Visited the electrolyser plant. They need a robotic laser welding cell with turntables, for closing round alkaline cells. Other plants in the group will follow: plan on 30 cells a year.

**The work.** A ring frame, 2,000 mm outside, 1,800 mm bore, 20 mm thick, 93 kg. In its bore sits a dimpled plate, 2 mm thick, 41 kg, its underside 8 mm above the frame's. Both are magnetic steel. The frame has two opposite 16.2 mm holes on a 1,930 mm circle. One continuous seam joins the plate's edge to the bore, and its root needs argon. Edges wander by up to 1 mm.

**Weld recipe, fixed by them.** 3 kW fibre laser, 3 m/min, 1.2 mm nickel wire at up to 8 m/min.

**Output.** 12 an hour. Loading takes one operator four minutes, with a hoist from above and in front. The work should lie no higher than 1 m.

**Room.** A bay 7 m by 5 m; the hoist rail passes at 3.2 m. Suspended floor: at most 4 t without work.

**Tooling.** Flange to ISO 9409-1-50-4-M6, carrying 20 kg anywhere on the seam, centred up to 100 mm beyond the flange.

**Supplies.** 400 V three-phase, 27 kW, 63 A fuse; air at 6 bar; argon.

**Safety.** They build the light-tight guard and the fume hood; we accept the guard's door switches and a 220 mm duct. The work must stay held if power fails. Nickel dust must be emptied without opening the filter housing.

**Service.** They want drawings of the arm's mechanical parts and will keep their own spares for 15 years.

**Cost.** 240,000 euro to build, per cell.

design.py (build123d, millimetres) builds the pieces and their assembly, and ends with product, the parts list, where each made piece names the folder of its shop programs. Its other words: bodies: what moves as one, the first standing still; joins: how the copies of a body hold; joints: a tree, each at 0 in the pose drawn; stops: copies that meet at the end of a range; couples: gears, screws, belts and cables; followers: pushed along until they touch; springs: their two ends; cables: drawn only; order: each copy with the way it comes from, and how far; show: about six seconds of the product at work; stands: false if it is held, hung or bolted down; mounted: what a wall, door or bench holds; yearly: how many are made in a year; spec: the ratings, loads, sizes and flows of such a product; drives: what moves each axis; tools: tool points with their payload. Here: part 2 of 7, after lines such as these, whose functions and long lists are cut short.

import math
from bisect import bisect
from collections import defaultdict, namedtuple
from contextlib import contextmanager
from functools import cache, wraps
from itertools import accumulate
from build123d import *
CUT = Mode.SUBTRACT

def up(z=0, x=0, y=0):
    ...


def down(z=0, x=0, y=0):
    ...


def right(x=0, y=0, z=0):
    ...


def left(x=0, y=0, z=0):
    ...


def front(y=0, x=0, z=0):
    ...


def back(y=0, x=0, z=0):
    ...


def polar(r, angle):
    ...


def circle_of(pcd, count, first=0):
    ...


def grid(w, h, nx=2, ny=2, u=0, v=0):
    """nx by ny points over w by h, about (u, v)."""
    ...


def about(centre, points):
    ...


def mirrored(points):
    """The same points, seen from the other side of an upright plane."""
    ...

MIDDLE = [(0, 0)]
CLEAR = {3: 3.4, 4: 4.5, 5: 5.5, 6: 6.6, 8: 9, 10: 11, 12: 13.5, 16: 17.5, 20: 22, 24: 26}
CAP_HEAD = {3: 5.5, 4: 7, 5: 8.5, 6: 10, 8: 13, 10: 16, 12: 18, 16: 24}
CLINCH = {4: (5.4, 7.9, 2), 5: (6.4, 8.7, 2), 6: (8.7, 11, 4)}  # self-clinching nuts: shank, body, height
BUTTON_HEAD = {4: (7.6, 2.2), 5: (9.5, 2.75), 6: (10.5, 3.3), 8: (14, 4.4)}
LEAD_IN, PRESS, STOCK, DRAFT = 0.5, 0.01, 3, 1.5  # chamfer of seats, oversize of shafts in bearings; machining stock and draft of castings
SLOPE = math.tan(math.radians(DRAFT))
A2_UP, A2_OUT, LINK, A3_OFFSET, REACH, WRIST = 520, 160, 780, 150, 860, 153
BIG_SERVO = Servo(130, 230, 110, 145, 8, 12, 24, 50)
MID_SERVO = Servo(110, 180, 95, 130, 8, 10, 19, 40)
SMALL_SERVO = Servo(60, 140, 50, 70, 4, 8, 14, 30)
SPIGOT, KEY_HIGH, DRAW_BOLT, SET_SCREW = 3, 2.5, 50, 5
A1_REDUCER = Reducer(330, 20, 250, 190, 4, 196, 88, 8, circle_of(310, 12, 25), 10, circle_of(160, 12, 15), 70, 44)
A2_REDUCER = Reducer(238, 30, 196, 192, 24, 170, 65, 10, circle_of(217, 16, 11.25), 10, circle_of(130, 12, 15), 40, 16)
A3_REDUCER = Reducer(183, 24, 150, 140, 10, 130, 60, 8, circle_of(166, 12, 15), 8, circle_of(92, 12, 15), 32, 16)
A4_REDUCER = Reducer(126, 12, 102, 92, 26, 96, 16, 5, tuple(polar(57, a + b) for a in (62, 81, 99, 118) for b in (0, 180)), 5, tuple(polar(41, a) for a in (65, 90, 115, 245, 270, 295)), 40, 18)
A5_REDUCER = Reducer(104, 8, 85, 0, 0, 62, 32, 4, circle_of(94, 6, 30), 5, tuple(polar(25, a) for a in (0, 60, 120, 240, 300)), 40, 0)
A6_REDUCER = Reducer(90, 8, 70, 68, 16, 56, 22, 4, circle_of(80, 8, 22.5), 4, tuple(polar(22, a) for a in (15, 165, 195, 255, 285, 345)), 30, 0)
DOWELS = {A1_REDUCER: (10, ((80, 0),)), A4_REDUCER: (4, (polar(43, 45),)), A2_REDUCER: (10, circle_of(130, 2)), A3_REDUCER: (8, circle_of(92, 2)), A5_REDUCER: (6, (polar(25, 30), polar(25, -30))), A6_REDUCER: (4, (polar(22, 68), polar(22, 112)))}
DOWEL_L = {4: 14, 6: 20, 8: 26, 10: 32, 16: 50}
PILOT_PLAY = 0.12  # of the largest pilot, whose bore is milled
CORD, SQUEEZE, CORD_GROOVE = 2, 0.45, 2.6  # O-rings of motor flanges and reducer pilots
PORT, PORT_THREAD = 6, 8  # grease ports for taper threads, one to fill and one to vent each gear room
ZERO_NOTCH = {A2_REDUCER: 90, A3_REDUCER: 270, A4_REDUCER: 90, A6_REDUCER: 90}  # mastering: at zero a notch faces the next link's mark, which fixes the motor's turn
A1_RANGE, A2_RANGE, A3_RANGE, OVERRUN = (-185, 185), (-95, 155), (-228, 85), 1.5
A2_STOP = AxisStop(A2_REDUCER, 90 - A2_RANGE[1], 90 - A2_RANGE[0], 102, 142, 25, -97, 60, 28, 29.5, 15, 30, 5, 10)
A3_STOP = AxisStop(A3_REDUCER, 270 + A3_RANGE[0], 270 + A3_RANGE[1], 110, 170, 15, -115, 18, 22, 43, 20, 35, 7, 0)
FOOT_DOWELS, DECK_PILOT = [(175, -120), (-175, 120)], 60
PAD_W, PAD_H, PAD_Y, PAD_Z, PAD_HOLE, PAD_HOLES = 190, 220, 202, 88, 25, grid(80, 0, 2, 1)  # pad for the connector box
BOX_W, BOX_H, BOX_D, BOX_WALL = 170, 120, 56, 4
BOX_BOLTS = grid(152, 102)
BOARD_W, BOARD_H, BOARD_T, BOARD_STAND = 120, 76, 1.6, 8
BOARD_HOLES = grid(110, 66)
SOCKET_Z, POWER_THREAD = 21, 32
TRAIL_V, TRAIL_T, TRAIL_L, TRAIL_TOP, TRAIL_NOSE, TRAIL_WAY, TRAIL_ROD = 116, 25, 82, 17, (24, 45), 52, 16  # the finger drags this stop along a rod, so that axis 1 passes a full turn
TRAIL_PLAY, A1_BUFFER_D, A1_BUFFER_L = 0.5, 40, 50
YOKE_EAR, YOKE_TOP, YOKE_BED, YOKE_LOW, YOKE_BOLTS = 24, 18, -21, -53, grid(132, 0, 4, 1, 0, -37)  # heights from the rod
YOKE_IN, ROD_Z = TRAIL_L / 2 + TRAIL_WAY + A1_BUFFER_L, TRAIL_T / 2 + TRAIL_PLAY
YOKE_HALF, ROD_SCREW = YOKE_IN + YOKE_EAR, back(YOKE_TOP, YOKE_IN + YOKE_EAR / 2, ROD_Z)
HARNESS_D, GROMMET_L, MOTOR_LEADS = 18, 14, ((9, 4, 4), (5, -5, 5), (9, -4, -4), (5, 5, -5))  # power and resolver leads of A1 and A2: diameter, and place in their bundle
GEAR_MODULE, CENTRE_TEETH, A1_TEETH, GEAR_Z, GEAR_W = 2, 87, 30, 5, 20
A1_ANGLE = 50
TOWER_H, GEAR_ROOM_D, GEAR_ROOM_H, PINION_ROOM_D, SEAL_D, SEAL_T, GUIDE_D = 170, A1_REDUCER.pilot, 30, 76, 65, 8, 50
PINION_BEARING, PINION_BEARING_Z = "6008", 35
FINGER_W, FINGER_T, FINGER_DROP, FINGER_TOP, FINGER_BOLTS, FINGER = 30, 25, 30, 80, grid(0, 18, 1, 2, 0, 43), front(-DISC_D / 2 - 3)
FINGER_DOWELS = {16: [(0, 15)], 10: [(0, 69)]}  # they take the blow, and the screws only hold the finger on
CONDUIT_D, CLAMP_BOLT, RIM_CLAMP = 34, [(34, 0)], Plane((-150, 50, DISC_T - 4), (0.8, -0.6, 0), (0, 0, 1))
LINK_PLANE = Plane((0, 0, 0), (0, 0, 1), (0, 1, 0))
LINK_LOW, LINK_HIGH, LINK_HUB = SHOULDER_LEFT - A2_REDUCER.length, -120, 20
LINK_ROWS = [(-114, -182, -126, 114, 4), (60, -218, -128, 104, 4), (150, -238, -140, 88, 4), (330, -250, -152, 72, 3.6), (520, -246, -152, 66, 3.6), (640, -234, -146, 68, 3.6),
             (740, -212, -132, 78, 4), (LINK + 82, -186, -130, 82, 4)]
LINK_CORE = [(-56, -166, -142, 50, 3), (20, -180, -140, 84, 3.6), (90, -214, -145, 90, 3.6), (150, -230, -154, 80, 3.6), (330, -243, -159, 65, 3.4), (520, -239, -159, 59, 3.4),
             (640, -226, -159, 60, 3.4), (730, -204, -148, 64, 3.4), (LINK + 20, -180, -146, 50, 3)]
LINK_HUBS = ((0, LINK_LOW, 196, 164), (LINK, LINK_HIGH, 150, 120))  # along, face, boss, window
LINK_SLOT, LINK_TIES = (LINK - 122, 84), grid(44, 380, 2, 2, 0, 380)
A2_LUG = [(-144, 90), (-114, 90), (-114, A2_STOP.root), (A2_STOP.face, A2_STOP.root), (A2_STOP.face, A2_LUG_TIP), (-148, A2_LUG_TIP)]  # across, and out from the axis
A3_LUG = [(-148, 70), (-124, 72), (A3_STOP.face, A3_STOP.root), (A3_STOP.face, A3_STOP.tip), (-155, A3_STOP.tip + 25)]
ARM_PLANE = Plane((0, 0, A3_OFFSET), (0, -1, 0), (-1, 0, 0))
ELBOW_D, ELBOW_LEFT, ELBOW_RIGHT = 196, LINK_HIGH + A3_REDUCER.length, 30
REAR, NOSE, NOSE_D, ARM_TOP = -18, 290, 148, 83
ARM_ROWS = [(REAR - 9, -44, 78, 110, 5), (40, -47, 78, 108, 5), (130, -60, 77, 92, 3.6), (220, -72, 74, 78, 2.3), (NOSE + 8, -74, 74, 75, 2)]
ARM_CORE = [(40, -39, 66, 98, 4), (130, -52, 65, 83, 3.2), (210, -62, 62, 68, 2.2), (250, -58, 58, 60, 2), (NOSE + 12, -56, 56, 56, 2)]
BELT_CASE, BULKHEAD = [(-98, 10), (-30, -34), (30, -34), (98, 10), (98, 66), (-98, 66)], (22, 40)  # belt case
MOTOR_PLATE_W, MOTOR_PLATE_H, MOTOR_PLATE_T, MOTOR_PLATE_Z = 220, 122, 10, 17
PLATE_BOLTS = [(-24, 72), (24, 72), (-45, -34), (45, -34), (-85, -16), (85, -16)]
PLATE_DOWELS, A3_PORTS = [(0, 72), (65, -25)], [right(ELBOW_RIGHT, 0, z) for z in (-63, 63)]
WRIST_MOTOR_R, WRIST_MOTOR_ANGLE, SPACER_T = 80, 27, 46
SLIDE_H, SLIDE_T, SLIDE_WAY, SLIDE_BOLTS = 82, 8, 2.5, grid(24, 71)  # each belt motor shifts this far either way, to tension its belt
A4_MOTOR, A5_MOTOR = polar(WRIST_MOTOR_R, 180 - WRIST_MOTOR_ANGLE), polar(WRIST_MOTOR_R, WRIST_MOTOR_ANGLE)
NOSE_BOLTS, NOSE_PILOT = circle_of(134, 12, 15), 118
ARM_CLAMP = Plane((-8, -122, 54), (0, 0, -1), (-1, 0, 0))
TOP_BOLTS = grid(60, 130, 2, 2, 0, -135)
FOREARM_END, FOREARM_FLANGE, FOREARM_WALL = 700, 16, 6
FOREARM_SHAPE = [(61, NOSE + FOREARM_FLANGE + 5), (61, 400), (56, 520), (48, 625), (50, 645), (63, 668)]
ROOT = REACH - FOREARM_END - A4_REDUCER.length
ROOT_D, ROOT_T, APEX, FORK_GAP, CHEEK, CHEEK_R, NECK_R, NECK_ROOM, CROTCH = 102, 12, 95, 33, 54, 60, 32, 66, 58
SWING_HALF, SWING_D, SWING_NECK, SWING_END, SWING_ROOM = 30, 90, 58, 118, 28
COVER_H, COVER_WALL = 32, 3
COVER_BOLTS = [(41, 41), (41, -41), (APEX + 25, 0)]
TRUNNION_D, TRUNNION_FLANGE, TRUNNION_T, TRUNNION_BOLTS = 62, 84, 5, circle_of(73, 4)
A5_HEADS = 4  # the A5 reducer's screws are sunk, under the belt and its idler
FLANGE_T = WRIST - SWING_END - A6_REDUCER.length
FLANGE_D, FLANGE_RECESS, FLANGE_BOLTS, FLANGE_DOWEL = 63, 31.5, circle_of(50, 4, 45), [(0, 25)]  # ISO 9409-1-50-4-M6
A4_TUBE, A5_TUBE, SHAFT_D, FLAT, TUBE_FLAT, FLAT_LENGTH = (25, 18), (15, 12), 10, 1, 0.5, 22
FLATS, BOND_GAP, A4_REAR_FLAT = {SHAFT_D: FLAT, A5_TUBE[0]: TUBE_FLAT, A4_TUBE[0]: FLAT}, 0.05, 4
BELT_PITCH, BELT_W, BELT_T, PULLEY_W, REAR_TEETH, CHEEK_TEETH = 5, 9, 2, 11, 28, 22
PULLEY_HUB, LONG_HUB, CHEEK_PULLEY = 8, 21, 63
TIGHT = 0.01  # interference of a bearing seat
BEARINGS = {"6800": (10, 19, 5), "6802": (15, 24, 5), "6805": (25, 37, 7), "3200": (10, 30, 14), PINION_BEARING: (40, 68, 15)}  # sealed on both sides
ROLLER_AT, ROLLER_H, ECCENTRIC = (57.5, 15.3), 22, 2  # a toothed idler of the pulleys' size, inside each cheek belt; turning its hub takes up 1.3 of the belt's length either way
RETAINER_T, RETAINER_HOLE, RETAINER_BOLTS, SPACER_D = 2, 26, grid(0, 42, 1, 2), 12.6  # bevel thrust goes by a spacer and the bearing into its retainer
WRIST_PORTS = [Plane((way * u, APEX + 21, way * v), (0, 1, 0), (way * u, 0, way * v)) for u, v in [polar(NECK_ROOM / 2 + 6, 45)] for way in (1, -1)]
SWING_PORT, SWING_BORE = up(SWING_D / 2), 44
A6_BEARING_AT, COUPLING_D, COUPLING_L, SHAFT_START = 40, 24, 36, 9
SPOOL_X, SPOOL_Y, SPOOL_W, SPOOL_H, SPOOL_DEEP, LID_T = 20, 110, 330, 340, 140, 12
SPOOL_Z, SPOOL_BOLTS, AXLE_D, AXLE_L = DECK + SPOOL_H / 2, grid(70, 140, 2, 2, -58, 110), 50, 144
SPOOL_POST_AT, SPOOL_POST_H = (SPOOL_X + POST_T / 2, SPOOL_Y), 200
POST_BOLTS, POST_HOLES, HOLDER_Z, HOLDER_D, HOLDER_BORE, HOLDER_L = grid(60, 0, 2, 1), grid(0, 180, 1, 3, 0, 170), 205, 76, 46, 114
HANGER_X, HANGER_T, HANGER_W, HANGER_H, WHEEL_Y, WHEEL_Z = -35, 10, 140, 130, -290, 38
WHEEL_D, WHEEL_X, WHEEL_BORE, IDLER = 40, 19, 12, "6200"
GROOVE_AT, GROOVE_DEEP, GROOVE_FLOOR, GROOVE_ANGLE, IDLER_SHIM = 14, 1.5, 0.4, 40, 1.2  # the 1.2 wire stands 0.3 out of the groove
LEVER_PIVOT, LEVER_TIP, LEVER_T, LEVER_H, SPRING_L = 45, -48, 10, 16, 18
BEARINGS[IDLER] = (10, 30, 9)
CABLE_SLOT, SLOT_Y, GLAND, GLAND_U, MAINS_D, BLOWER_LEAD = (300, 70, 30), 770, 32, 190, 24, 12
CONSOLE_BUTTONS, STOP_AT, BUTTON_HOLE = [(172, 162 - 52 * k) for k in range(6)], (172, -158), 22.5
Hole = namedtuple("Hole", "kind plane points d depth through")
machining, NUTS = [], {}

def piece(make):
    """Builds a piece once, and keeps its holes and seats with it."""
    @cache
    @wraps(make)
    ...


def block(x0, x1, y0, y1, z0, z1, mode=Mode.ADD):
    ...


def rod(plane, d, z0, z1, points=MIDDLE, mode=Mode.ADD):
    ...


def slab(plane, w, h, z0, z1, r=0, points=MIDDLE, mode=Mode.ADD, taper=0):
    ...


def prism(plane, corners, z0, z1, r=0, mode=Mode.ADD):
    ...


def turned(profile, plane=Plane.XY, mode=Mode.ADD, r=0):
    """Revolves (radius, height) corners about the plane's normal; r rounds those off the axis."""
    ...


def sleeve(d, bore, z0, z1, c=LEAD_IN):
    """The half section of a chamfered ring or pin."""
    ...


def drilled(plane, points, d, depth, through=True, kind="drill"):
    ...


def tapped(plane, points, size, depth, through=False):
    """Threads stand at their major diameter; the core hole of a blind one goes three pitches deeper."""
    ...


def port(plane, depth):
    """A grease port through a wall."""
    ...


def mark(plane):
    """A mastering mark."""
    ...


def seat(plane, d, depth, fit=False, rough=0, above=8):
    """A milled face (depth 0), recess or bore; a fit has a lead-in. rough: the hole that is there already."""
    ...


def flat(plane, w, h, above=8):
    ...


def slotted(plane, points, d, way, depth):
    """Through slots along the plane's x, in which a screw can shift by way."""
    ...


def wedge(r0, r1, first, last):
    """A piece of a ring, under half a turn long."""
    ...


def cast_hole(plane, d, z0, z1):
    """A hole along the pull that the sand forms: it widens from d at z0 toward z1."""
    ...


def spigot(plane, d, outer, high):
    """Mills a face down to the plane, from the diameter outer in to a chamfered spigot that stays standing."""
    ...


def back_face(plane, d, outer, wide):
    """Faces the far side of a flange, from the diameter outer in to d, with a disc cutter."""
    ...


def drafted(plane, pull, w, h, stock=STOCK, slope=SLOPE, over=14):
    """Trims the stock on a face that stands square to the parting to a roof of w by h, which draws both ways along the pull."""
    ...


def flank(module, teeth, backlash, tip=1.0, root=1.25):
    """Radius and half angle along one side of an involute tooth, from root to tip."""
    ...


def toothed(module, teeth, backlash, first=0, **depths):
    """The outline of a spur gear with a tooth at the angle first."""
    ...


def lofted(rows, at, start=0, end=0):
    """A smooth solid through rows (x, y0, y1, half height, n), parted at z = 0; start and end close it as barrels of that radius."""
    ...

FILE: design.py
@cache
def link_outer():
    with BuildPart() as body:
        add(lofted(LINK_ROWS, LINK_PLANE, -LINK_ROWS[0][0], LINK_ROWS[-1][0] - LINK))
        for along, face, boss, _ in LINK_HUBS:
            turned([(0, -34), (boss / 2 - 2, -34), (boss / 2, -30), (boss / 2, 8), (0, 8)], right(face, 0, along))
            drafted(right(face, 0, along), (0, 1, 0), boss + 4, boss + 4)
        for corners, stop in ((A2_LUG, A2_STOP), ([(x, LINK - r) for x, r in A3_LUG[::-1]], A3_STOP)):
            with BuildSketch(front()) as lug:
                Polygon(*corners, align=None)
            extrude(lug.sketch, stop.lug, both=True, taper=DRAFT)
    return body.part


@cache
def link_core():
    """The hollow, with prints through the windows that the screws and the harness pass."""
    with BuildPart() as core:
        add(lofted(LINK_CORE, LINK_PLANE))
        for along, face, _, window in LINK_HUBS:
            turned([(0, LINK_HUB + STOCK), (window / 2 - 4, LINK_HUB + STOCK), (window / 2, LINK_HUB + STOCK + 4), (window / 2, 160), (0, 180)], left(face, 0, along))
        turned([(0, 180), (LINK_SLOT[1] / 2, 180), (LINK_SLOT[1] / 2, 280), (0, 290)], left(0, 0, LINK_SLOT[0]))
    return core.part


@piece
def make_link_arm():
    with BuildPart() as link:
        add(link_outer())
        add(link_core(), mode=CUT)
        for (along, face, boss, window), reducer in zip(LINK_HUBS, (A2_REDUCER, A3_REDUCER)):
            seat(right(face, 0, along), reducer.input + 20, LINK_HUB + STOCK + 1, fit=True, above=36)
            seat(right(face, 0, along), boss + 6, 0, above=8)
            drilled(right(face, 0, along), reducer.out_bolts, CLEAR[reducer.out_screw], LINK_HUB + STOCK)
            drilled(right(face, 0, along), DOWELS[reducer][1], DOWELS[reducer][0], LINK_HUB + STOCK, kind="ream")
            seat(left(face - LINK_HUB, 0, along), window - 9, 0, rough=reducer.input + 16)
        drilled(right(-140), LINK_TIES, CLEAR[8], 108, kind="jig")  # for clamping and for hose ties
        mark(right(A2_STOP.face, 0, A2_STOP.root + 8))
        mark(right(A3_STOP.face, 0, LINK - A3_STOP.root - 8))
    return link.part


@cache
def housing_outer():
    with BuildPart() as body:
        add(lofted(ARM_ROWS, ARM_PLANE))
        drafted(back(-REAR, 0, A3_OFFSET), (1, 0, 0), 200, 230)
        drafted(front(-NOSE, 0, A3_OFFSET), (1, 0, 0), 200, 170)
        rim = ELBOW_D / 2
        turned([(0, ELBOW_LEFT - STOCK), (rim - 3, ELBOW_LEFT - STOCK), (rim - 1, 0), (rim - 2, ELBOW_RIGHT - 2), (rim - 6, ELBOW_RIGHT + STOCK), (0, ELBOW_RIGHT + STOCK)], right())
        with BuildSketch(right()) as web:
            Polygon((10, 70), (10, 112), (-230, 112), (-200, 66), (-60, -40), (-30, -20), align=None)
        extrude(web.sketch, 10, both=True, taper=2 * DRAFT)
        with BuildSketch(right()) as saddle:
            Polygon((14, 76), (14, 114), (-80, 114), (-80, 30), align=None)
        extrude(saddle.sketch, ELBOW_RIGHT - 4, dir=(1, 0, 0), taper=DRAFT)
        extrude(saddle.sketch, -ELBOW_LEFT - 4, dir=(-1, 0, 0), taper=DRAFT)
        cast_hole(right(), A3_REDUCER.pilot - 8, 0, ELBOW_LEFT - 10)
        cast_hole(right(), MID_SERVO.spigot - 8, 0, ELBOW_RIGHT + 10)
        for y in {v for _, v in TOP_BOLTS}:  # pads for the feeder
            with BuildSketch(right(0, y, A3_OFFSET + ARM_TOP - 8)) as pad:
                RectangleRounded(30, 24, 4)
            extrude(pad.sketch, 44, both=True, taper=DRAFT)
    return body.part


@cache
def housing_core():
    with BuildPart() as core:
        add(lofted(ARM_CORE, ARM_PLANE))
        prism(front(0, 0, A3_OFFSET), BELT_CASE, REAR - 60, BULKHEAD[0] - STOCK, 22)
        drafted(back(50 - REAR, 0, A3_OFFSET), (1, 0, 0), 200, 230)
        turned([(0, NOSE + 10), (53, NOSE + 10), (53, NOSE + 50), (0, NOSE + 64)], front(0, 0, A3_OFFSET))
        rod(front(0, 0, A3_OFFSET), A4_TUBE[0] + 5, 0, BULKHEAD[1] + 10)
    return core.part


@piece
def make_arm_housing():
    rear, nose = back(-REAR, 0, A3_OFFSET), front(-NOSE, 0, A3_OFFSET)
    with BuildPart() as housing:
        add(housing_outer())
        add(housing_core(), mode=CUT)
        seat(left(ELBOW_LEFT), ELBOW_D, 0)
        seat(left(ELBOW_LEFT), A3_REDUCER.pilot, ELBOW_RIGHT - ELBOW_LEFT - 27, fit=True, rough=MID_SERVO.spigot - 10)
        tapped(left(ELBOW_LEFT), A3_REDUCER.bolts, A3_REDUCER.screw, 20)
        flat(ARM_CLAMP.shift_origin(ARM_CLAMP.from_local_coords((9, 0))), 76, 34, above=6)
        tapped(ARM_CLAMP, CLAMP_BOLT, 6, 18, through=True)
        seat(right(ELBOW_RIGHT), ELBOW_D - 6, 0)
        seat(right(ELBOW_RIGHT), MID_SERVO.spigot, 28, fit=True, rough=MID_SERVO.spigot - 10)
        tapped(right(ELBOW_RIGHT), circle_of(MID_SERVO.pcd, 4, 45), MID_SERVO.screw, 18)
        flat(back(-REAR, 0, A3_OFFSET + MOTOR_PLATE_Z), MOTOR_PLATE_W + 16, MOTOR_PLATE_H + 8)
        seat(back(-BULKHEAD[0], 0, A3_OFFSET), 56, 0, rough=28)
        seat(back(-BULKHEAD[0], 0, A3_OFFSET), BEARINGS["6805"][1] - TIGHT, BEARINGS["6805"][2], fit=True, rough=28)
        tapped(rear, PLATE_BOLTS, 5, 12)
        drilled(rear, PLATE_DOWELS, 4, 8, False, "ream")
        for plane in A3_PORTS:
            port(plane, 27)
        seat(nose, NOSE_D + 8, 0, rough=100)
        seat(nose, NOSE_PILOT, 8, fit=True, rough=100)
        tapped(nose, NOSE_BOLTS, 5, 14)
        for y in {v for _, v in TOP_BOLTS}:
            seat(up(A3_OFFSET + ARM_TOP, 0, y), 100, 0)
        tapped(up(A3_OFFSET + ARM_TOP), TOP_BOLTS, 6, 30, through=True)
    return housing.part


@cache
def forearm_outer():
    with BuildPart() as body:
        with BuildSketch(Plane.XY) as half:
            with BuildLine():
                skin = Spline(*[(r, -s) for r, s in FOREARM_SHAPE], tangents=((-0.1, -1), (0.3, -1)))
                Polyline(skin @ 1, (A4_REDUCER.d / 2 + 1, -FOREARM_END - 8), (0, -FOREARM_END - 8), (0, -NOSE + 14), (NOSE_D / 2, -NOSE + 14),
                         (NOSE_D / 2, -NOSE - FOREARM_FLANGE - 2), skin @ 0)
            make_face()
        revolve(axis=Axis.Y)
        drafted(back(-NOSE + 5), (0, 0, 1), NOSE_D + 4, NOSE_D + 4)
        drafted(front(-FOREARM_END), (0, 0, 1), NOSE_D, NOSE_D)
    return body.part


@cache
def forearm_core():
    with BuildPart() as core:
        bore = [(r - FOREARM_WALL - 1, s) for r, s in FOREARM_SHAPE[:4]]
        turned([(0, NOSE - 74), (bore[0][0] - 3, NOSE - 60), (bore[0][0] - 3, NOSE + 10), (bore[0][0], NOSE + 40), *bore[1:], (bore[-1][0], FOREARM_END + 50), (0, FOREARM_END + 62)], front())
    return core.part


@piece
def make_forearm():
    with BuildPart() as forearm:
        add(forearm_outer())
        add(forearm_core(), mode=CUT)
        seat(back(-NOSE + 5), NOSE_D + 6, 0, rough=96)
        spigot(back(-NOSE), NOSE_PILOT - 0.15, NOSE_D + 6, 5)
        back_face(back(-NOSE - FOREARM_FLANGE), 123, NOSE_D + 2, 6)
        drilled(back(-NOSE), NOSE_BOLTS, CLEAR[5], FOREARM_FLANGE + 1)
        seat(front(-FOREARM_END), A4_REDUCER.d + 8, 0, rough=76)
        seat(front(-FOREARM_END), A4_REDUCER.pilot, A4_REDUCER.pilot_length + 2, fit=True, rough=76)
        tapped(front(-FOREARM_END), A4_REDUCER.bolts, A4_REDUCER.screw, 14)
    return forearm.part


def cheek_outline(plane, inset=0):
    """Round axis 5 and the cross shaft; u runs toward the forearm."""
    r, R = NECK_R - inset, CHEEK_R - inset
    a = math.degrees(math.acos((R - r) / APEX))
    with BuildSketch(plane) as outline:
        with BuildLine():
            big = CenterArc((0, 0), R, a, 360 - 2 * a)
            small = CenterArc((APEX, 0), r, -a, 2 * a)
            Line(big @ 0, small @ 1)
            Line(big @ 1, small @ 0)
        make_face()
    return outline.sketch


@cache
def wrist_outer():
    with BuildPart() as body:
        extrude(cheek_outline(right()), CHEEK + 8, both=True)
        for side in (right(CHEEK, 30), left(-CHEEK, 30)):
            drafted(side, (0, 0, 1), 220, 2 * CHEEK_R + 4)
        wide = FORK_GAP + SLOPE * 70
        prism(front(), [(-wide, -70), (wide, -70), (FORK_GAP, 0), (wide, 70), (-wide, 70), (-FORK_GAP, 0)], -ROOT, CHEEK_R + 5, mode=CUT)
        prism(right(), [(CROTCH - 2, 0), (CROTCH + 1, -18), (CROTCH + 10, -32), (APEX - 15, -34), (APEX + 8, -27), (APEX + 8, 27), (APEX - 15, 34), (CROTCH + 10, 32), (CROTCH + 1, 18)], -FORK_GAP - 6, FORK_GAP + 6)
        turned([(0, APEX - 16), (NECK_ROOM / 2 + 2, APEX - 16), (NECK_ROOM / 2 + 6, APEX), (NECK_ROOM / 2 + 6, ROOT - ROOT_T - 6), (ROOT_D / 2, ROOT - ROOT_T + 1), (ROOT_D / 2, ROOT + 8), (0, ROOT + 8)], back())
        drafted(back(ROOT), (0, 0, 1), ROOT_D + 4, ROOT_D + 4)
    return body.part


@cache
def wrist_core():
    with BuildPart() as core:
        turned([(0, APEX - 8), (NECK_ROOM / 2 - STOCK, APEX - 8), (NECK_ROOM / 2 - STOCK, ROOT + 60), (0, ROOT + 68)], back())
    return core.part


@piece
def make_wrist_housing():
    root, (_, ring, wide) = back(ROOT), BEARINGS["3200"]
    with BuildPart() as wrist:
        add(wrist_outer())
        add(wrist_core(), mode=CUT)
        seat(root, ROOT_D + 6, 0)
        seat(root, NECK_ROOM, ROOT - APEX + 12, fit=True)
        drilled(root, mirrored(DOWELS[A4_REDUCER][1]), DOWELS[A4_REDUCER][0], 8, False, "ream")
        seat(back(APEX - 12), 56, 11, above=1)
        seat(back(APEX - 23), BEARINGS["6800"][1] - TIGHT, BEARINGS["6800"][2] + 1, fit=True, above=1)
        seat(back(APEX - 29), 15, 1, above=1)
        drilled(root, A4_REDUCER.out_bolts, CLEAR[5], ROOT_T)
        drilled(front(CROTCH + 8), A4_REDUCER.out_bolts, 10, ROOT - ROOT_T - CROTCH - 8, False, "counterbore")
        for side, bore, bolts in ((right, A5_REDUCER.body, A5_REDUCER.bolts), (left, TRUNNION_D, TRUNNION_BOLTS)):
            way = side().z_dir.X
            seat(side(way * CHEEK, 34), 2 * APEX + 4, 0)
            seat(side(way * CHEEK), bore, CHEEK - FORK_GAP + 1, fit=True)
            seat(side(way * CHEEK, APEX), ring - TIGHT, wide, fit=True)
            seat(side(way * (CHEEK - wide), APEX), ring - 2, 16, above=1)
            tapped(side(way * CHEEK), [*bolts, (way * ROLLER_AT[0] + ECCENTRIC, ROLLER_AT[1])], 4, 11)
            tapped(side(way * CHEEK, APEX), RETAINER_BOLTS, 4, 8)
            tapped(side(way * CHEEK), [(way * u, v) for u, v in COVER_BOLTS], 3, 8)
        for plane in WRIST_PORTS:
            port(plane, 6)
        mark(up(ROOT_D / 2, 0, ROOT - 5))
        mark(front(-CHEEK_R, FORK_GAP + 7))
    return wrist.part


@cache
def swing_outer():
    with BuildPart() as body:
        rod(right(), SWING_D, -SWING_HALF - 6, SWING_HALF + 6)
        for side in (right(SWING_HALF), left(-SWING_HALF)):
            drafted(side, (0, 0, 1), SWING_D + 4, SWING_D + 4)
        turned([(0, 10), (SWING_NECK / 2, 10), (SWING_NECK / 2, SWING_END - 44), (A6_REDUCER.d / 2, SWING_END - 20), (A6_REDUCER.d / 2, SWING_END + 6), (0, SWING_END + 6)], front())
        drafted(front(-SWING_END), (0, 0, 1), A6_REDUCER.d + 4, A6_REDUCER.d + 4)
    return body.part


@cache
def swing_core():
    with BuildPart() as core:
        turned([(0, 0), (11, 0), (11, A6_BEARING_AT + 18), (19, A6_BEARING_AT + 24), (19, SWING_END - 15), (30, SWING_END - 13), (30, SWING_END + 40), (0, SWING_END + 48)], front())
        turned([(0, -13), (13, -11), (13, SWING_HALF + 36), (0, SWING_HALF + 40)], left())
    return core.part


@piece
def make_swing_frame():
    end = front(-SWING_END)
    with BuildPart() as swing:
        add(swing_outer())
        add(swing_core(), mode=CUT)
        seat(left(-SWING_HALF), SWING_D + 4, 0)
        seat(left(-SWING_HALF), BEARINGS["6805"][1] - TIGHT, BEARINGS["6805"][2], fit=True)
        seat(left(BEARINGS["6805"][2] - SWING_HALF), SWING_ROOM + 4, SWING_HALF + 9, above=1)
        drilled(left(-SWING_HALF), mirrored(A5_REDUCER.out_bolts), 10, 6, False, "counterbore")
        seat(right(SWING_HALF), SWING_D + 4, 0, above=22)
        drilled(right(SWING_HALF), A5_REDUCER.out_bolts, CLEAR[5], 2 * SWING_HALF - 6)
        drilled(right(SWING_HALF), DOWELS[A5_REDUCER][1], DOWELS[A5_REDUCER][0], 2 * SWING_HALF, kind="ream")
        seat(end, A6_REDUCER.d + 6, 0)
        seat(end, A6_REDUCER.pilot, A6_REDUCER.pilot_length + 1, fit=True)
        seat(end.offset(-A6_REDUCER.pilot_length - 1), SWING_BORE, SWING_END - A6_REDUCER.pilot_length - 1 - A6_BEARING_AT - BEARINGS["3200"][2], above=1)
        seat(front(-A6_BEARING_AT - BEARINGS["3200"][2]), BEARINGS["3200"][1] - TIGHT, BEARINGS["3200"][2], fit=True, above=1)
        seat(front(-A6_BEARING_AT), SWING_ROOM, A6_BEARING_AT - 6, above=1)
        tapped(end, A6_REDUCER.bolts, A6_REDUCER.screw, 10)
        port(SWING_PORT, (SWING_D - SWING_ROOM) / 2)
        mark(right(SWING_NECK / 2, -CHEEK_R - 6))
    return swing.part


# ================================================================ the arm's turned, milled and printed pieces
def motor_screws(servo, u=0, v=0):
    return [(u + a, v + b) for a, b in circle_of(servo.pcd, 4, 45)]


@piece
def make_motor_plate():
    outside = up(MOTOR_PLATE_T)
    with BuildPart() as plate:
        slab(up(), MOTOR_PLATE_W, MOTOR_PLATE_H, 0, MOTOR_PLATE_T, 30, [(0, MOTOR_PLATE_Z)])
        for u, v in (A4_MOTOR, A5_MOTOR):
            seat(up(MOTOR_PLATE_T, u, v), SMALL_SERVO.spigot, MOTOR_PLATE_T + 0.5, above=1)
        seat(outside, COUPLING_D + 6, MOTOR_PLATE_T + 0.5, above=1)
        tapped(outside, [*about(A4_MOTOR, SLIDE_BOLTS), *about(A5_MOTOR, SLIDE_BOLTS), *motor_screws(SMALL_SERVO)], SMALL_SERVO.screw, MOTOR_PLATE_T, through=True)
        drilled(outside, PLATE_BOLTS, CLEAR[5], MOTOR_PLATE_T)
        drilled(outside, PLATE_DOWELS, 4, MOTOR_PLATE_T, kind="ream")
    return plate.part


@piece
def make_motor_slide():
    with BuildPart() as slide:
        slab(up(), SMALL_SERVO.square + 2, SLIDE_H, 0, SLIDE_T, 5)
        slotted(up(SLIDE_T), SLIDE_BOLTS, CLEAR[4], 2 * SLIDE_WAY, SLIDE_T)
        seat(up(SLIDE_T), SMALL_SERVO.spigot, SLIDE_T + 0.5, fit=True, above=1)
        tapped(up(SLIDE_T), motor_screws(SMALL_SERVO), SMALL_SERVO.screw, SLIDE_T, through=True)
    return slide.part


@piece
def make_retainer():
    with BuildPart() as plate:
        slab(up(), 36, 54, 0, RETAINER_T, 16)
        drilled(up(RETAINER_T), MIDDLE, RETAINER_HOLE, RETAINER_T)
        drilled(up(RETAINER_T), RETAINER_BOLTS, CLEAR[4], RETAINER_T)
    return plate.part


@piece
def make_trunnion_retainer():
    with BuildPart() as plate:
        rod(up(), TRUNNION_FLANGE, 0, RETAINER_T)
        drilled(up(RETAINER_T), MIDDLE, RETAINER_HOLE, RETAINER_T)
        drilled(up(RETAINER_T), TRUNNION_BOLTS, CLEAR[4], RETAINER_T)
    return plate.part


SLEEVE_L = SWING_END - A6_REDUCER.pilot_length - A6_BEARING_AT - BEARINGS["3200"][2]
BEARING_SLEEVE = [*sleeve(SWING_BORE - 0.1, RETAINER_HOLE, 0, SLEEVE_L)[:-1], (A6_REDUCER.input / 2 + 1, SLEEVE_L), (A6_REDUCER.input / 2 + 1, 4), (RETAINER_HOLE / 2, 4)]


@piece
def make_bearing_sleeve():
    """The reducer of axis 6 holds its input bearing in by this."""
    with BuildPart() as part:
        turned(BEARING_SLEEVE)
    return part.part


@piece
def make_motor_spacer():
    with BuildPart() as spacer:
        slab(up(), SMALL_SERVO.square, SMALL_SERVO.square, 0, SPACER_T, 5)
        seat(up(SPACER_T), SMALL_SERVO.spigot, SPACER_T + 0.5, fit=True, above=1)
        drilled(up(SPACER_T), motor_screws(SMALL_SERVO), CLEAR[SMALL_SERVO.screw], SPACER_T)
    return spacer.part


END_FLAT = FLAT_LENGTH / 2 - 2


def shaft_skin(d, length):
    r = (d + PRESS) / 2
    return [(r - LEAD_IN, 0), (r, 2), (r, length - 2), (r - LEAD_IN, length)]


@piece
def make_shaft(d, bore, length, deep, start):
    """Ground bar or tube. Its flats drive the hubs: one at the far end, and one about z = start unless that is 0."""
    with BuildPart() as shaft:
        turned([(bore / 2, 0), *shaft_skin(d, length), (bore / 2, length)])
        for z in filter(None, (start, length - END_FLAT)):
            flat(right(d / 2 - deep, 0, z), 60, FLAT_LENGTH, above=2)
    return shaft.part


TRUNNION = [(6.5, -CHEEK + SWING_HALF - 7), (12, -CHEEK + SWING_HALF - 7), (12.5 + TIGHT / 2, -CHEEK + SWING_HALF - 6.5), (12.5 + TIGHT / 2, -CHEEK + SWING_HALF), (14, -CHEEK + SWING_HALF), (14, FORK_GAP - CHEEK),
            (TRUNNION_D / 2 - 0.52, FORK_GAP - CHEEK), (TRUNNION_D / 2 - 0.02, FORK_GAP - CHEEK + 0.5), (TRUNNION_D / 2 - 0.02, 0), (TRUNNION_FLANGE / 2, 0), (TRUNNION_FLANGE / 2, TRUNNION_T - 0.5),
            (TRUNNION_FLANGE / 2 - 0.5, TRUNNION_T), (15.5, TRUNNION_T), (15 - TIGHT / 2, TRUNNION_T - 0.5), (15 - TIGHT / 2, TRUNNION_T - 14), (6.5, TRUNNION_T - 14)]


@piece
def make_trunnion():
    with BuildPart() as trunnion:
        turned(TRUNNION)
        drilled(up(TRUNNION_T), TRUNNION_BOLTS, CLEAR[4], TRUNNION_T, kind="jig")
    return trunnion.part


TOOL_FLANGE = [(6, 0), (FLANGE_D / 2 - 0.5, 0), (FLANGE_D / 2, 0.5), (FLANGE_D / 2, FLANGE_T - 0.5), (FLANGE_D / 2 - 0.5, FLANGE_T), (FLANGE_RECESS / 2 + 0.5, FLANGE_T),
               (FLANGE_RECESS / 2, FLANGE_T - 0.5), (FLANGE_RECESS / 2, FLANGE_T - 6), (6, FLANGE_T - 6)]


@piece
def make_tool_flange():
    with BuildPart() as flange:
        turned(TOOL_FLANGE)
        drilled(up(FLANGE_T), A6_REDUCER.out_bolts, 7.5, 5, False, "counterbore")
        drilled(up(FLANGE_T - 5), A6_REDUCER.out_bolts, CLEAR[4], FLANGE_T - 5)
        tapped(up(FLANGE_T), FLANGE_BOLTS, 6, FLANGE_T, through=True)
        drilled(up(FLANGE_T), FLANGE_DOWEL, 6, FLANGE_T, kind="ream")
        drilled(up(FLANGE_T), DOWELS[A6_REDUCER][1], DOWELS[A6_REDUCER][0], FLANGE_T, kind="ream")
    return flange.part


@piece
def make_wrist_cover():
    with BuildPart() as cover:
        extrude(cheek_outline(up()), COVER_H)
        fillet(cover.edges().group_by(Axis.Z)[-1], 9)
        with BuildPart(mode=CUT) as room:
            extrude(cheek_outline(up(), COVER_WALL), COVER_H - COVER_WALL)
            fillet(room.edges().group_by(Axis.Z)[-1], 9 - COVER_WALL)
        rod(up(), 9, 0, COVER_H - COVER_WALL + 1, COVER_BOLTS)
        rod(up(), CLEAR[3] + 0.2, 0, COVER_H, COVER_BOLTS, CUT)
        rod(up(), 6.2, COVER_H - 8, COVER_H, COVER_BOLTS, CUT)
    return cover.part


@piece
def make_stop_finger():
    with BuildPart() as finger:
        slab(up(), FINGER_W, FINGER_TOP + FINGER_DROP, 0, FINGER_T, 6, [(0, (FINGER_TOP - FINGER_DROP) / 2)])
        drilled(up(FINGER_T), FINGER_BOLTS, CLEAR[10], FINGER_T)
        for d, points in FINGER_DOWELS.items():
            drilled(up(FINGER_T), points, d, FINGER_T, kind="ream")
        mark(up(FINGER_T, 0, 5 - FINGER_DROP))
    return finger.part


@piece
def make_trailing_stop():
    """The rod runs through it along x."""
    wide, high = TRAIL_NOSE
    with BuildPart() as stop:
        side = [(TRAIL_L / 2, YOKE_BED + TRAIL_PLAY), (TRAIL_L / 2, TRAIL_TOP), (wide / 2, TRAIL_TOP), (wide / 2, high)]
        prism(up(), side + mirrored(side)[::-1], 0, TRAIL_T, 3)
        drilled(right(TRAIL_L / 2, 0, TRAIL_T / 2), MIDDLE, TRAIL_ROD + TRAIL_PLAY, TRAIL_L, kind="jig")
    return stop.part


@piece
def make_stop_yoke():
    """Its ears carry the trailing stop's rod, and back the two buffers."""
    with BuildPart() as yoke:
        side = [(YOKE_HALF, YOKE_LOW), (YOKE_HALF, YOKE_TOP), (YOKE_IN, YOKE_TOP), (YOKE_IN, YOKE_BED)]
        prism(up(), side + mirrored(side)[::-1], 0, TRAIL_T, 1)
        drilled(up(TRAIL_T), YOKE_BOLTS, CLEAR[12], TRAIL_T)
        for end in (right(YOKE_HALF, 0, ROD_Z), left(-YOKE_HALF, 0, ROD_Z)):
            drilled(end, MIDDLE, TRAIL_ROD + 0.1, YOKE_EAR, kind="ream")
        tapped(ROD_SCREW, MIDDLE, 8, YOKE_TOP - TRAIL_ROD / 2 + 1, through=True)
    return yoke.part


@piece
def make_stop_rod():
    with BuildPart() as bar:
        rod(up(), TRAIL_ROD, -YOKE_HALF, YOKE_HALF)
    return bar.part

def stop_faces(s):
    """Where the two buffers lie, square to the lug's sides at the ends of its swing; z points to the lug."""
    return [Rot(0, 0, angle) * Plane(((s.root + s.tip) / 2, way * (s.lug + s.buffer), s.level), (1, 0, 0), (0, -way, 0)).location
            for angle, way in ((s.last + OVERRUN, 1), (s.first - OVERRUN, -1))]


def stop_corners(s):
    """Of the steel between the two buffers."""
    return [tuple((face * Pos(end * way * (s.tip - s.root) / 2, 0)).position)[:2] for face, way in zip(stop_faces(s), (1, -1)) for end in (-1, 1)]


def stop_angle(s):
    return (s.first + s.last) / 2 - 180


def stop_bolts(s):
    """Those of the reducer's screws that hold its stop plate."""
    return sorted(s.reducer.bolts, key=lambda p: math.dist(p, polar(s.root, stop_angle(s))))[:s.screws]


@piece
def make_stop_plate(s):
    """It carries the block between the buffers, on +x, and the lug passes over its ends."""
    angles, r = [math.degrees(math.atan2(v, u)) - stop_angle(s) for u, v in stop_bolts(s)], math.hypot(*s.reducer.bolts[0])
    size, backing, bolts = s.reducer.screw, s.lug + s.buffer, [polar(r, a) for a in angles]
    reach, half = math.hypot(s.tip, backing) + 9, s.first - stop_angle(s) - math.degrees(math.atan2(backing, s.tip)) + 1
    with BuildPart() as plate:
        with BuildSketch() as outline:
            add(wedge(s.reducer.body / 2, r + CAP_HEAD[size] / 2 + 3, min(angles) - 7, max(angles) + 7))
            Polygon((0, 0), polar(r, -50), polar(reach, -half), polar(reach, half), polar(r, 50), align=None)
            Circle(s.reducer.body / 2 + 0.5, mode=CUT)
        extrude(outline.sketch, s.plate)
        drilled(up(s.plate), bolts, CLEAR[size], s.plate)
        if s.sunk:
            drilled(up(s.plate), bolts, CAP_HEAD[size] + 1, s.sunk, False, "counterbore")
    return plate.part


@piece
def make_stop_block(s):
    with BuildPart() as part:
        prism(up(), stop_corners(s), 0, s.block)
    return part.part


@piece
def make_harness_grommet(leads):
    with BuildPart() as grommet:
        turned(sleeve(PAD_HOLE + 0.4, 0, -GROMMET_L, 0))
        rod(up(), PAD_HOLE + 6, 0, 2)
        for d, u, v in leads:
            rod(up(), d, -GROMMET_L, 2, [(u, v)], CUT)
    return grommet.part


@piece
def make_connector_box():
    """Open toward z = 0; the board stands on bosses inside the lid, the sockets sit in the two side walls."""
    with BuildPart() as box:
        slab(up(), BOX_W, BOX_H, 0, BOX_D, 8)
        fillet(box.edges().group_by(Axis.Z)[-1], 4)
        slab(up(), BOX_W - 2 * BOX_WALL, BOX_H - 2 * BOX_WALL, 0, BOX_D - BOX_WALL, 4, mode=CUT)
        rod(up(), 13, 0, BOX_D - 1, BOX_BOLTS)
        rod(up(), CLEAR[5] + 0.2, 0, BOX_D, BOX_BOLTS, CUT)
        rod(up(), 9.5, 12, BOX_D, BOX_BOLTS, CUT)
        rod(up(), 8, BOX_D - BOX_WALL - BOARD_STAND, BOX_D - 1, BOARD_HOLES)
        rod(up(), 4, BOX_D - BOX_WALL - BOARD_STAND, BOX_D - BOX_WALL - 1, BOARD_HOLES, CUT)
        for side, hole in ((right(BOX_W / 2, 0, SOCKET_Z), POWER_THREAD + 0.5), (left(-BOX_W / 2, 0, SOCKET_Z), BUTTON_HOLE)):
            rod(side, hole, -BOX_WALL - 1, 1, mode=CUT)
    return box.part


@piece
def make_resolver_board():
    with BuildPart() as board:
        slab(up(), BOARD_W, BOARD_H, 0, BOARD_T)
        rod(up(), 3.2, 0, BOARD_T, BOARD_HOLES, CUT)
    return board.part


# ================================================================ bought drive parts
def key(servo, z0, z1, mode=Mode.ADD):
    block(0, servo.shaft / 2 + KEY_HIGH, -servo.shaft / 6, servo.shaft / 6, z0, z1, mode)


@piece
def make_o_ring(d):
    with BuildPart() as ring:
        Torus(d / 2, CORD / 2)
    return ring.part


def flange_ring(s):
    return s.spigot + 7


def pilot_ring(r):
    return r.pilot + 2 * SQUEEZE - CORD


@piece
def make_servo(s):
    """Flange face at z = 0, shaft toward +z; the plugs sit on the +x side."""
    notch = s.square - 2 * (s.pcd / math.sqrt(8) - CAP_HEAD[s.screw] / 2 - 1)
    with BuildPart() as case:
        slab(up(), s.square, s.square, -s.length + 0.12 * s.length, 0, s.square / 16)
        slab(up(), s.square - 6, s.square - 6, -s.length, -s.length / 2, s.square / 5)
        slab(up(), notch, notch, -s.length, -s.flange, s.screw / 2, grid(s.square, s.square), CUT)
        rod(up(), s.spigot, 0, SPIGOT)
        turned(sleeve(0.42 * s.square, 0, -s.length - s.square / 9, 1 - s.length, 2))  # the resolver's cap
        if s is not SMALL_SERVO:
            turned(sleeve(flange_ring(s) + CORD_GROOVE, flange_ring(s) - CORD_GROOVE, SQUEEZE - CORD, 1, 0.1), mode=CUT)
        rod(right(s.square / 2, 0, -0.8 * s.length), s.square / 5, -4, s.square / 6, grid(s.square / 3, 0, 2, 1))
        turned([(0, 4 - s.length), (0.36 * s.square, 4 - s.length), (0.36 * s.square, -0.68 * s.length), (s.shaft / 2 + 0.03, -0.68 * s.length), (s.shaft / 2 + 0.03, -0.64 * s.length),
                (0.26 * s.square, -0.64 * s.length), (0.26 * s.square, -0.1 * s.length), (s.shaft / 2 + 0.03, -0.1 * s.length), (s.shaft / 2 + 0.03, SPIGOT), (0, SPIGOT)], mode=CUT)
        drilled(up(), motor_screws(s), CLEAR[s.screw], s.flange)
    return case.part


@piece
def make_rotor(s):
    with BuildPart() as rotor:
        rod(up(), s.shaft, 8 - s.length, s.shaft_length)
        rod(up(), 0.52 * s.square - 1.5, -0.64 * s.length + 0.1, -0.1 * s.length - 0.1)
        key(s, 12, s.shaft_length - 3)
        if s.shaft > 15:
            tapped(up(s.shaft_length), MIDDLE, s.shaft // 3, 20)
    return rotor.part


@piece
def make_brake(s):
    with BuildPart() as brake:
        turned(sleeve(0.72 * s.square, s.shaft + 1, -0.84 * s.length, -0.68 * s.length))
    return brake.part


@piece
def make_resolver(s):
    with BuildPart() as resolver:
        turned(sleeve(0.45 * s.square, s.shaft + 1, 4 - s.length, -0.88 * s.length))
    return resolver.part


def output_shape(r, play):
    cup = [((r.pilot - 14) / 2 + play, 3 - r.pilot_length - play), ((r.pilot - 14) / 2 + play, 2 - play)] if r.pilot_length > 12 else []
    d = r.output / 2 + play
    return [(0, cup[0][1] if cup else 2 - play), *cup, (d, 2 - play), (d, 4 - play), (d + 2, 4 - play), (d + 2, 7 + play), (d, 7 + play), (d, r.length), (0, r.length)]


@piece
def make_reducer(r):
    with BuildPart() as case:
        turned(sleeve(r.d, 0, 0, r.flange))
        rod(up(), r.body, 0, max(r.length - 3, r.flange))
        if r.pilot:
            turned(sleeve(r.pilot - PILOT_PLAY * (r is A1_REDUCER), 0, -r.pilot_length, 1))
        turned(output_shape(r, 0.05), mode=CUT)
        rod(up(), r.input + 0.1, -r.pilot_length, 3, mode=CUT)
        drilled(up(r.flange), r.bolts, CLEAR[r.screw], r.flange)
        if r is A5_REDUCER:
            drilled(down(), r.bolts, CAP_HEAD[r.screw] + 1, A5_HEADS, False, "counterbore")
        if r in ZERO_NOTCH:
            rod(up(), 2, 0, r.flange, [polar(r.d / 2, ZERO_NOTCH[r])], CUT)
            turned(sleeve(r.pilot + 2, pilot_ring(r) - CORD, -(r.pilot_length + CORD_GROOVE) / 2, (CORD_GROOVE - r.pilot_length) / 2, 0.1), mode=CUT)
    return case.part


@piece
def make_reducer_output(r):
    with BuildPart() as output:
        turned(output_shape(r, 0))
        rod(up(), r.input + 0.1, -r.pilot_length, r.length * 0.6 + 0.1, mode=CUT)
        if r is A1_REDUCER:  # the cable guide
            rod(up(), GUIDE_D, -GEAR_ROOM_H - SEAL_T - 4, r.length - 1)
            turned(sleeve(DECK_PILOT, 0, r.length - 1, r.length + 6))
        if r is A4_REDUCER:
            turned(sleeve(NECK_ROOM, NECK_ROOM - 8, r.length - 1, r.length + 4))
            rod(up(), BEARINGS["6802"][1] - TIGHT, r.length - BEARINGS["6802"][2], r.length, mode=CUT)
        if r.bore:
            rod(up(), r.bore, -60, r.length + 6, mode=CUT)
        if r in DOWELS:
            d, points = DOWELS[r]
            rod(up(r.length), d, -DOWEL_L[d] / 2, 0, points, CUT)
        tapped(up(r.length), r.out_bolts, r.out_screw, min(2 * r.out_screw + 4, r.length - 5))
    return output.part


@piece
def make_input_gear(r, s, gap):
    """Keyed on the motor's shaft, whose flange lies gap below the reducer, and drawn on by a screw."""
    with BuildPart() as gear:
        turned(sleeve(r.input, CLEAR[s.shaft // 3], 8 - gap, r.length * 0.6))
        rod(up(), s.shaft, -gap, s.shaft_length - gap, mode=CUT)
        key(s, -gap, s.shaft_length - gap, CUT)
        rod(up(), CAP_HEAD[s.shaft // 3] + 1, s.shaft_length - gap + DRAW_BOLT - 15, r.length, mode=CUT)
    return gear.part


@piece
def make_wave_generator(r):
    with BuildPart() as cam:
        turned(sleeve(r.input, 0, -r.pilot_length, r.length * 0.6))
        if r is A4_REDUCER:
            with BuildPart(mode=CUT):
                rod(up(), A4_TUBE[0] + 0.06, -r.pilot_length, r.length)
                block(A4_TUBE[0] / 2 - FLAT + 0.03, 20, -20, 20, -10, r.length, CUT)
        elif r is A5_REDUCER:
            rod(up(), SHAFT_D, CHEEK + r.flange - CHEEK_PULLEY - PULLEY_HUB - PULLEY_W, 1)
            block(-SHAFT_D, SHAFT_D, -SHAFT_D, FLAT - SHAFT_D / 2, -30, -0.5, CUT)
        else:
            with BuildPart(mode=CUT):
                rod(up(), SHAFT_D, -r.pilot_length, 8)
                block(SHAFT_D / 2 - FLAT, 20, -20, 20, -8, 8, CUT)
    return cam.part


@piece
def make_centre_gear():
    with BuildPart() as gear:
        extrude(down(-GEAR_Z) * toothed(GEAR_MODULE, CENTRE_TEETH, 0.08, A1_ANGLE), GEAR_W, dir=(0, 0, -1))
        rod(up(), A1_REDUCER.input, -GEAR_Z - 1, A1_REDUCER.length * 0.6)
        rod(up(), GUIDE_D + 0.1, -60, 60, mode=CUT)
    return gear.part


@piece
def make_a1_pinion():
    end = TOWER_H - BIG_SERVO.shaft_length
    with BuildPart() as pinion:
        extrude(up(GEAR_Z) * toothed(GEAR_MODULE, A1_TEETH, 0.08, A1_ANGLE + 180 + 180 / A1_TEETH), GEAR_W, dir=(0, 0, 1))
        bore, _, wide = BEARINGS[PINION_BEARING]
        turned(sleeve(bore + 6, 0, GEAR_Z + 1, PINION_BEARING_Z))
        turned(sleeve(bore + PRESS, 0, GEAR_Z + 1, PINION_BEARING_Z + wide + 2))
        turned(sleeve(bore - 1, 0, GEAR_Z + 1, TOWER_H - 8))
        rod(up(), BIG_SERVO.shaft, end, TOWER_H, mode=CUT)
        key(BIG_SERVO, end, TOWER_H, CUT)
        rod(up(), CLEAR[8], 0, end, mode=CUT)
        rod(up(), CAP_HEAD[8] + 1, 0, end - DRAW_BOLT + 15, mode=CUT)
    return pinion.part


@piece
def make_ring(d, bore, length):
    with BuildPart() as ring:
        rod(up(), d, 0, length)
        if bore:
            rod(up(), bore, 0, length, mode=CUT)
    return ring.part


@piece
def make_bush(d, bore, length):
    with BuildPart() as bush:
        turned([(bore / 2 + LEAD_IN, 0), (d / 2 - 0.2, 0), (d / 2, 0.5), (d / 2, length - 0.5), (d / 2 - 0.2, length), (bore / 2 + LEAD_IN, length), (bore / 2, length - 1), (bore / 2, 1)])
    return bush.part


def make_spacer(bore, length):
    return make_ring(bore + SPACER_D - SHAFT_D, bore + 0.06, length)


def make_race(size, outer):
    bore, d, wide = BEARINGS[size]
    middle = bore + 0.32 * (d - bore)
    return make_ring(d, middle + 0.1, wide) if outer else make_ring(middle, bore, wide)


def set_screw_at(bore, z):
    return left(-bore / 2 - SET_SCREW, 0, z)


def belt_radius(teeth):
    return teeth * BELT_PITCH / (2 * math.pi) - 0.57


def pulley_rim(teeth, z):
    with BuildSketch(up(z)) as rim:
        Circle(belt_radius(teeth))
        with PolarLocations(belt_radius(teeth) - 0.5, teeth):
            Circle(1.55, mode=CUT)
    return rim.sketch


def d_bore(bore, side, z0, z1, flat_to):
    """A bore for a shaft whose flat looks along side times x, up to that height."""
    with BuildPart() as bar:
        rod(up(), bore + BOND_GAP, z0, z1)
        block(side * ((bore + BOND_GAP) / 2 - FLATS[bore]), side * bore, -bore, bore, z0, flat_to, CUT)
    add(bar.part, mode=CUT)


@piece
def make_pulley(teeth, bore, hub, flanged):
    """HTD 5M: teeth from z = 0 up, hub below. A belt is hooked over its flanged pulley and slid onto the plain one."""
    with BuildPart() as pulley:
        extrude(pulley_rim(teeth, 0.8), BELT_W + 0.4)
        for z0, z1 in ((0, 0.8), (BELT_W + 1.2, PULLEY_W)):
            rod(up(), 2 * belt_radius(teeth) + (4.5 if flanged else -4.5), z0, z1)
        rod(up(), bore + 2 * SET_SCREW, -hub, 0)
        if bore == SMALL_SERVO.shaft:
            rod(up(), bore, -hub, PULLEY_W, mode=CUT)
            key(SMALL_SERVO, -hub, PULLEY_W, CUT)
        elif bore == A4_TUBE[0]:
            _, ring, wide = BEARINGS["6802"]
            d_bore(bore, -1, -hub, PULLEY_W - wide, PULLEY_W)
            rod(up(), ring - TIGHT, PULLEY_W - wide, PULLEY_W, mode=CUT)
        else:
            d_bore(bore, -1, -hub, PULLEY_W, PULLEY_W)
        if bore != A5_TUBE[0]:
            tapped(set_screw_at(bore, 4 - hub), MIDDLE, 4, SET_SCREW + FLATS.get(bore, 0), through=True)
    return pulley.part


@piece
def make_belt(teeth, span):
    with BuildPart() as belt:
        with BuildSketch(up(1)) as loop:
            with Locations((span / 2, 0)):
                SlotCenterToCenter(span, 2 * (belt_radius(teeth) + BELT_T))
                SlotCenterToCenter(span, 2 * belt_radius(teeth), mode=CUT)
        extrude(loop.sketch, BELT_W)
    return belt.part


def cheek_loop(r):
    """The outline round both cheek pulleys and the tension roller, at the radius r."""
    with BuildSketch() as loop:
        Polygon((0, 0), (APEX, 0), ROLLER_AT, align=None)
        offset(amount=r)
    return loop.sketch


@piece
def make_cheek_belt():
    r = belt_radius(CHEEK_TEETH)
    with BuildPart() as belt:
        with BuildSketch(up(1)) as loop:
            add(cheek_loop(r + BELT_T))
            add(cheek_loop(r), mode=CUT)
        extrude(loop.sketch, BELT_W)
    return belt.part


def roller_hub(play):
    z = CHEEK_PULLEY - CHEEK
    return [(0, 0), (6 + play, 0), (6 + play, z + 4 - play), (7 + play, z + 4 - play), (7 + play, z + 7 + play), (6 + play, z + 7 + play), (6 + play, ROLLER_H), (0, ROLLER_H)]


@piece
def make_roller_hub():
    with BuildPart() as hub:
        turned(roller_hub(0))
        slab(up(), 20, 2, 2, 7, points=grid(0, 12, 1, 2), mode=CUT)  # for a spanner
        drilled(up(ROLLER_H), [(ECCENTRIC, 0)], CLEAR[4], ROLLER_H)
    return hub.part


@piece
def make_roller():
    with BuildPart() as roller:
        extrude(pulley_rim(CHEEK_TEETH, CHEEK_PULLEY - CHEEK), PULLEY_W)
        turned(roller_hub(0.05), mode=CUT)
    return roller.part


@piece
def make_bevel(b, bore, first):
    """A mitre gear with its apex at the origin; first is the angle of a tooth."""
    cone, half = b.module * b.teeth / math.sqrt(2), math.sqrt(0.5)
    near, root = 1 - b.face / cone, -1.25 * b.module
    side = [(r * math.cos(a) - cone, r * math.sin(a)) for r, a in flank(b.module, b.teeth * math.sqrt(2), 0.1, root=1.5)]
    heel = [Vector((cone + h) * half, way * t, (cone - h) * half) for way in (1, -1) for h, t in side[::way]]
    tooth = Solid.make_loft([Wire.make_polygon([p * k for p in heel]) for k in (0.999, near + 0.001)], ruled=True)
    r, z = (cone + root) * half, (cone - root) * half
    with BuildPart() as gear:
        turned([(0, z * near + 1), (r * near - 1, z * near + 1), (r * near, z * near), (r, z), (r - 1, z + 1), (bore / 2 + SET_SCREW, z + 1), (bore / 2 + SET_SCREW, b.end), (0, b.end)])
        d_bore(bore, 1, 0, b.end, b.end - 1.2)
        add([Rot(0, 0, first + 360 * k / b.teeth) * tooth for k in range(b.teeth)])
        if bore != A5_TUBE[0]:
            tapped(bevel_screw(b, bore), MIDDLE, 4, SET_SCREW + FLATS[bore], through=True)
    return gear.part


def bevel_screw(b, bore):
    return right(bore / 2 + SET_SCREW, 0, b.end - 3.5)


@piece
def make_coupling():
    with BuildPart() as coupling:
        turned(sleeve(SMALL_SERVO.shaft + 2 * SET_SCREW, 0, 0, COUPLING_L))
        rod(up(), SMALL_SERVO.shaft, 0, 20, mode=CUT)
        key(SMALL_SERVO, 0, 20, CUT)
        with BuildPart(mode=CUT):
            rod(up(), SHAFT_D + 0.06, 20, COUPLING_L)
            block(SHAFT_D / 2 - FLAT + 0.03, 20, -20, 20, 20, COUPLING_L, CUT)
        tapped(set_screw_at(SMALL_SERVO.shaft, 8), MIDDLE, 4, SET_SCREW, through=True)
    return coupling.part


@piece
def make_conduit_clamp(high, d=CONDUIT_D, play=2):
    """Its foot lies on z = 0, and the conduit runs along y at that height."""
    with BuildPart() as clamp:
        block(-26, 44, -14, 14, 0, 6)
        block(-d / 2 - 3, d / 2 + 3, -14, 14, 0, high)
        rod(front(0, 0, high), d + 14, -14, 14)
        rod(front(0, 0, high), d + play, -14, 14, mode=CUT)
        drilled(up(6), CLAMP_BOLT, CLEAR[6], 6)
    return clamp.part


# ================================================================ standard parts
@piece
def make_screw(d, length):
    with BuildPart() as screw:
        r, tip = CAP_HEAD[d] / 2, min(0.6, 0.12 * d)
        turned([(0, -length), (d / 2 - tip, -length), (d / 2, tip - length), (d / 2, 0), (r, 0), (r, 0.9 * d), (r - 0.1 * d, d), (0, d)])
        with BuildSketch(up(d)) as socket:
            RegularPolygon(0.4 * d, 6, major_radius=False)
        extrude(socket.sketch, -0.55 * d, mode=CUT)
    return screw.part


@piece
def make_button_screw(d, length):
    head, high = BUTTON_HEAD[d]
    with BuildPart() as screw:
        turned([(0, -length), (d / 2 - 0.5, -length), (d / 2, 0.5 - length), (d / 2, 0), (head / 2, 0), (head / 2, 0.15 * high), (0.45 * head, 0.4 * high), (0.2 * head, high), (0, high)])
        with BuildSketch(up(high)) as socket:
            RegularPolygon(0.3 * d, 6, major_radius=False)
        extrude(socket.sketch, -0.6 * high, mode=CUT)
    return screw.part


@piece
def make_set_screw(d, length):
    with BuildPart() as screw:
        turned([(0, -length), (0.38 * d, -length), (d / 2, 0.12 * d - length), (d / 2, 0), (0, 0)])
        with BuildSketch(up()) as socket:
            RegularPolygon(d / 4, 6, major_radius=False)
        extrude(socket.sketch, -0.4 * length, mode=CUT)
    return screw.part


@piece
def make_shoulder_screw(d, length, thread, deep, head, high):
    with BuildPart() as screw:
        turned([(0, -deep), (thread / 2, -deep), (thread / 2, 0), (d / 2, 0), (d / 2, length + 0.2), (head / 2, length + 0.2), (head / 2, length + 0.2 + high), (0, length + 0.2 + high)])
        with BuildSketch(up(length + 0.2 + high)) as socket:
            RegularPolygon(d / 4, 6, major_radius=False)
        extrude(socket.sketch, -0.5 * high, mode=CUT)
        machining.append(Hole("stud", up(), MIDDLE, thread, deep, False))
    return screw.part


@piece
def make_grease_fitting(nipple):  # DIN 71412 or DIN 906, M6 x 1 taper
    with BuildPart() as fitting:
        head = [(PORT / 2, 1), (4, 1), (4, 4), (2.2, 5), (2.2, 7), (3.2, 8), (3.2, 9), (1.5, 10.5), (0, 10.5)] if nipple else [(PORT / 2, 0), (0, 0)]
        turned([(0, -5), (PORT / 2, -5), *head])
        if not nipple:
            with BuildSketch() as socket:
                RegularPolygon(1.5, 6, major_radius=False)
            extrude(socket.sketch, -3, mode=CUT)
        machining.append(Hole("stud", up(), MIDDLE, PORT, 5, False))
    return fitting.part


@piece
def make_fitting():
    with BuildPart() as fitting:
        turned([(3, -8), (5, -8), (5, 0), (9, 0), (9, 8), (6, 10), (6, 22), (3, 22)])
        machining.append(Hole("stud", up(), MIDDLE, 10, 8, False))
    return fitting.part


@piece
def make_insert():
    with BuildPart() as insert:
        rod(up(), 4, -4, 0)
        rod(up(), 3, -4, 0, mode=CUT)
    return insert.part


@piece
def make_panel_device(head, high, behind, thread=22):
    """A button or socket for a hole 0.5 over its thread; z = 0 is the panel's face."""
    with BuildPart() as device:
        turned(sleeve(head, 0, 0, high, 2))
        rod(up(), thread, -14, 0)
        rod(up(), thread - 3, -behind, -14)
        machining.append(Hole("stud", up(), MIDDLE, thread, 14, False))
    return device.part


@piece
def make_panel_nut(thread, flats):
    with BuildPart() as nut:
        with BuildSketch() as outline:
            RegularPolygon(flats / 2, 6, major_radius=False)
        extrude(outline.sketch, 5)
        tapped(up(5), MIDDLE, thread, 5, through=True)
    return nut.part


@piece
def make_gland(lead, thread=GLAND):  # EN 62444, pitch 1.5
    with BuildPart() as gland:
        with BuildSketch() as outline:
            RegularPolygon(thread / 2 + 4, 6, major_radius=False)
        extrude(outline.sketch, 6)
        turned(sleeve(thread + 6, 0, 6, 34, 4))
        rod(up(), thread, -12, 0)
        rod(up(), lead, -12, 34, mode=CUT)
        machining.append(Hole("stud", up(), MIDDLE, thread, 12, False))
    return gland.part


@piece
def make_clinch_nut(size):
    shank, body, high = CLINCH[size]
    with BuildPart() as nut:
        turned([(size / 2, -0.9), (shank / 2, -0.9), (shank / 2, 0), (body / 2, 0), (body / 2, high), (size / 2, high)])
    return nut.part


@piece
def make_earth_stud():
    with BuildPart() as stud:
        turned([(0, 0), (6, 0), (6, 3), (5, 3), (5, 9), (3, 9), (3, 18), (0, 18)])
    return stud.part


@piece
def make_plug(d, deep, rim):
    with BuildPart() as plug:
        turned([(0, 2), (d / 2 + rim, 2), (d / 2 + rim, 0), (d / 2, 0), (d / 2, 0.5 - deep), (d / 2 - 0.5, -deep), (d / 2 - 2, -deep), (d / 2 - 2, 0), (0, 0)])
    return plug.part


# ================================================================ wire feeder
HANGER_AT, SPOOL_POST_BOLTS = (HANGER_X - HANGER_T / 2, WHEEL_Y), about(SPOOL_POST_AT, [(v, u) for u, v in POST_BOLTS])
GUIDE_BOLTS = [(LEVER_TIP - 9, WHEEL_Z + 4), (LEVER_TIP + 9, WHEEL_Z + 4)]
WIRE_Z, GUIDE_L = WHEEL_Z + WHEEL_D / 2 - 0.6, 30
GUIDE_ENDS = [side(way * GUIDE_L / 2, WIRE_Z - WHEEL_Z, GROOVE_AT + 1) for side, way in ((right, 1), (left, -1))]
SPOOL_OUTLET = right(SPOOL_W / 2, WIRE_Z - SPOOL_H / 2, SPOOL_X - HANGER_X + HANGER_T + GROOVE_AT + 1)
AXLE, HOSE_HOLDER = sleeve(AXLE_D, 0, 0, AXLE_L, 1), sleeve(HOLDER_D, HOLDER_BORE, -HOLDER_L / 2, HOLDER_L / 2, 3)
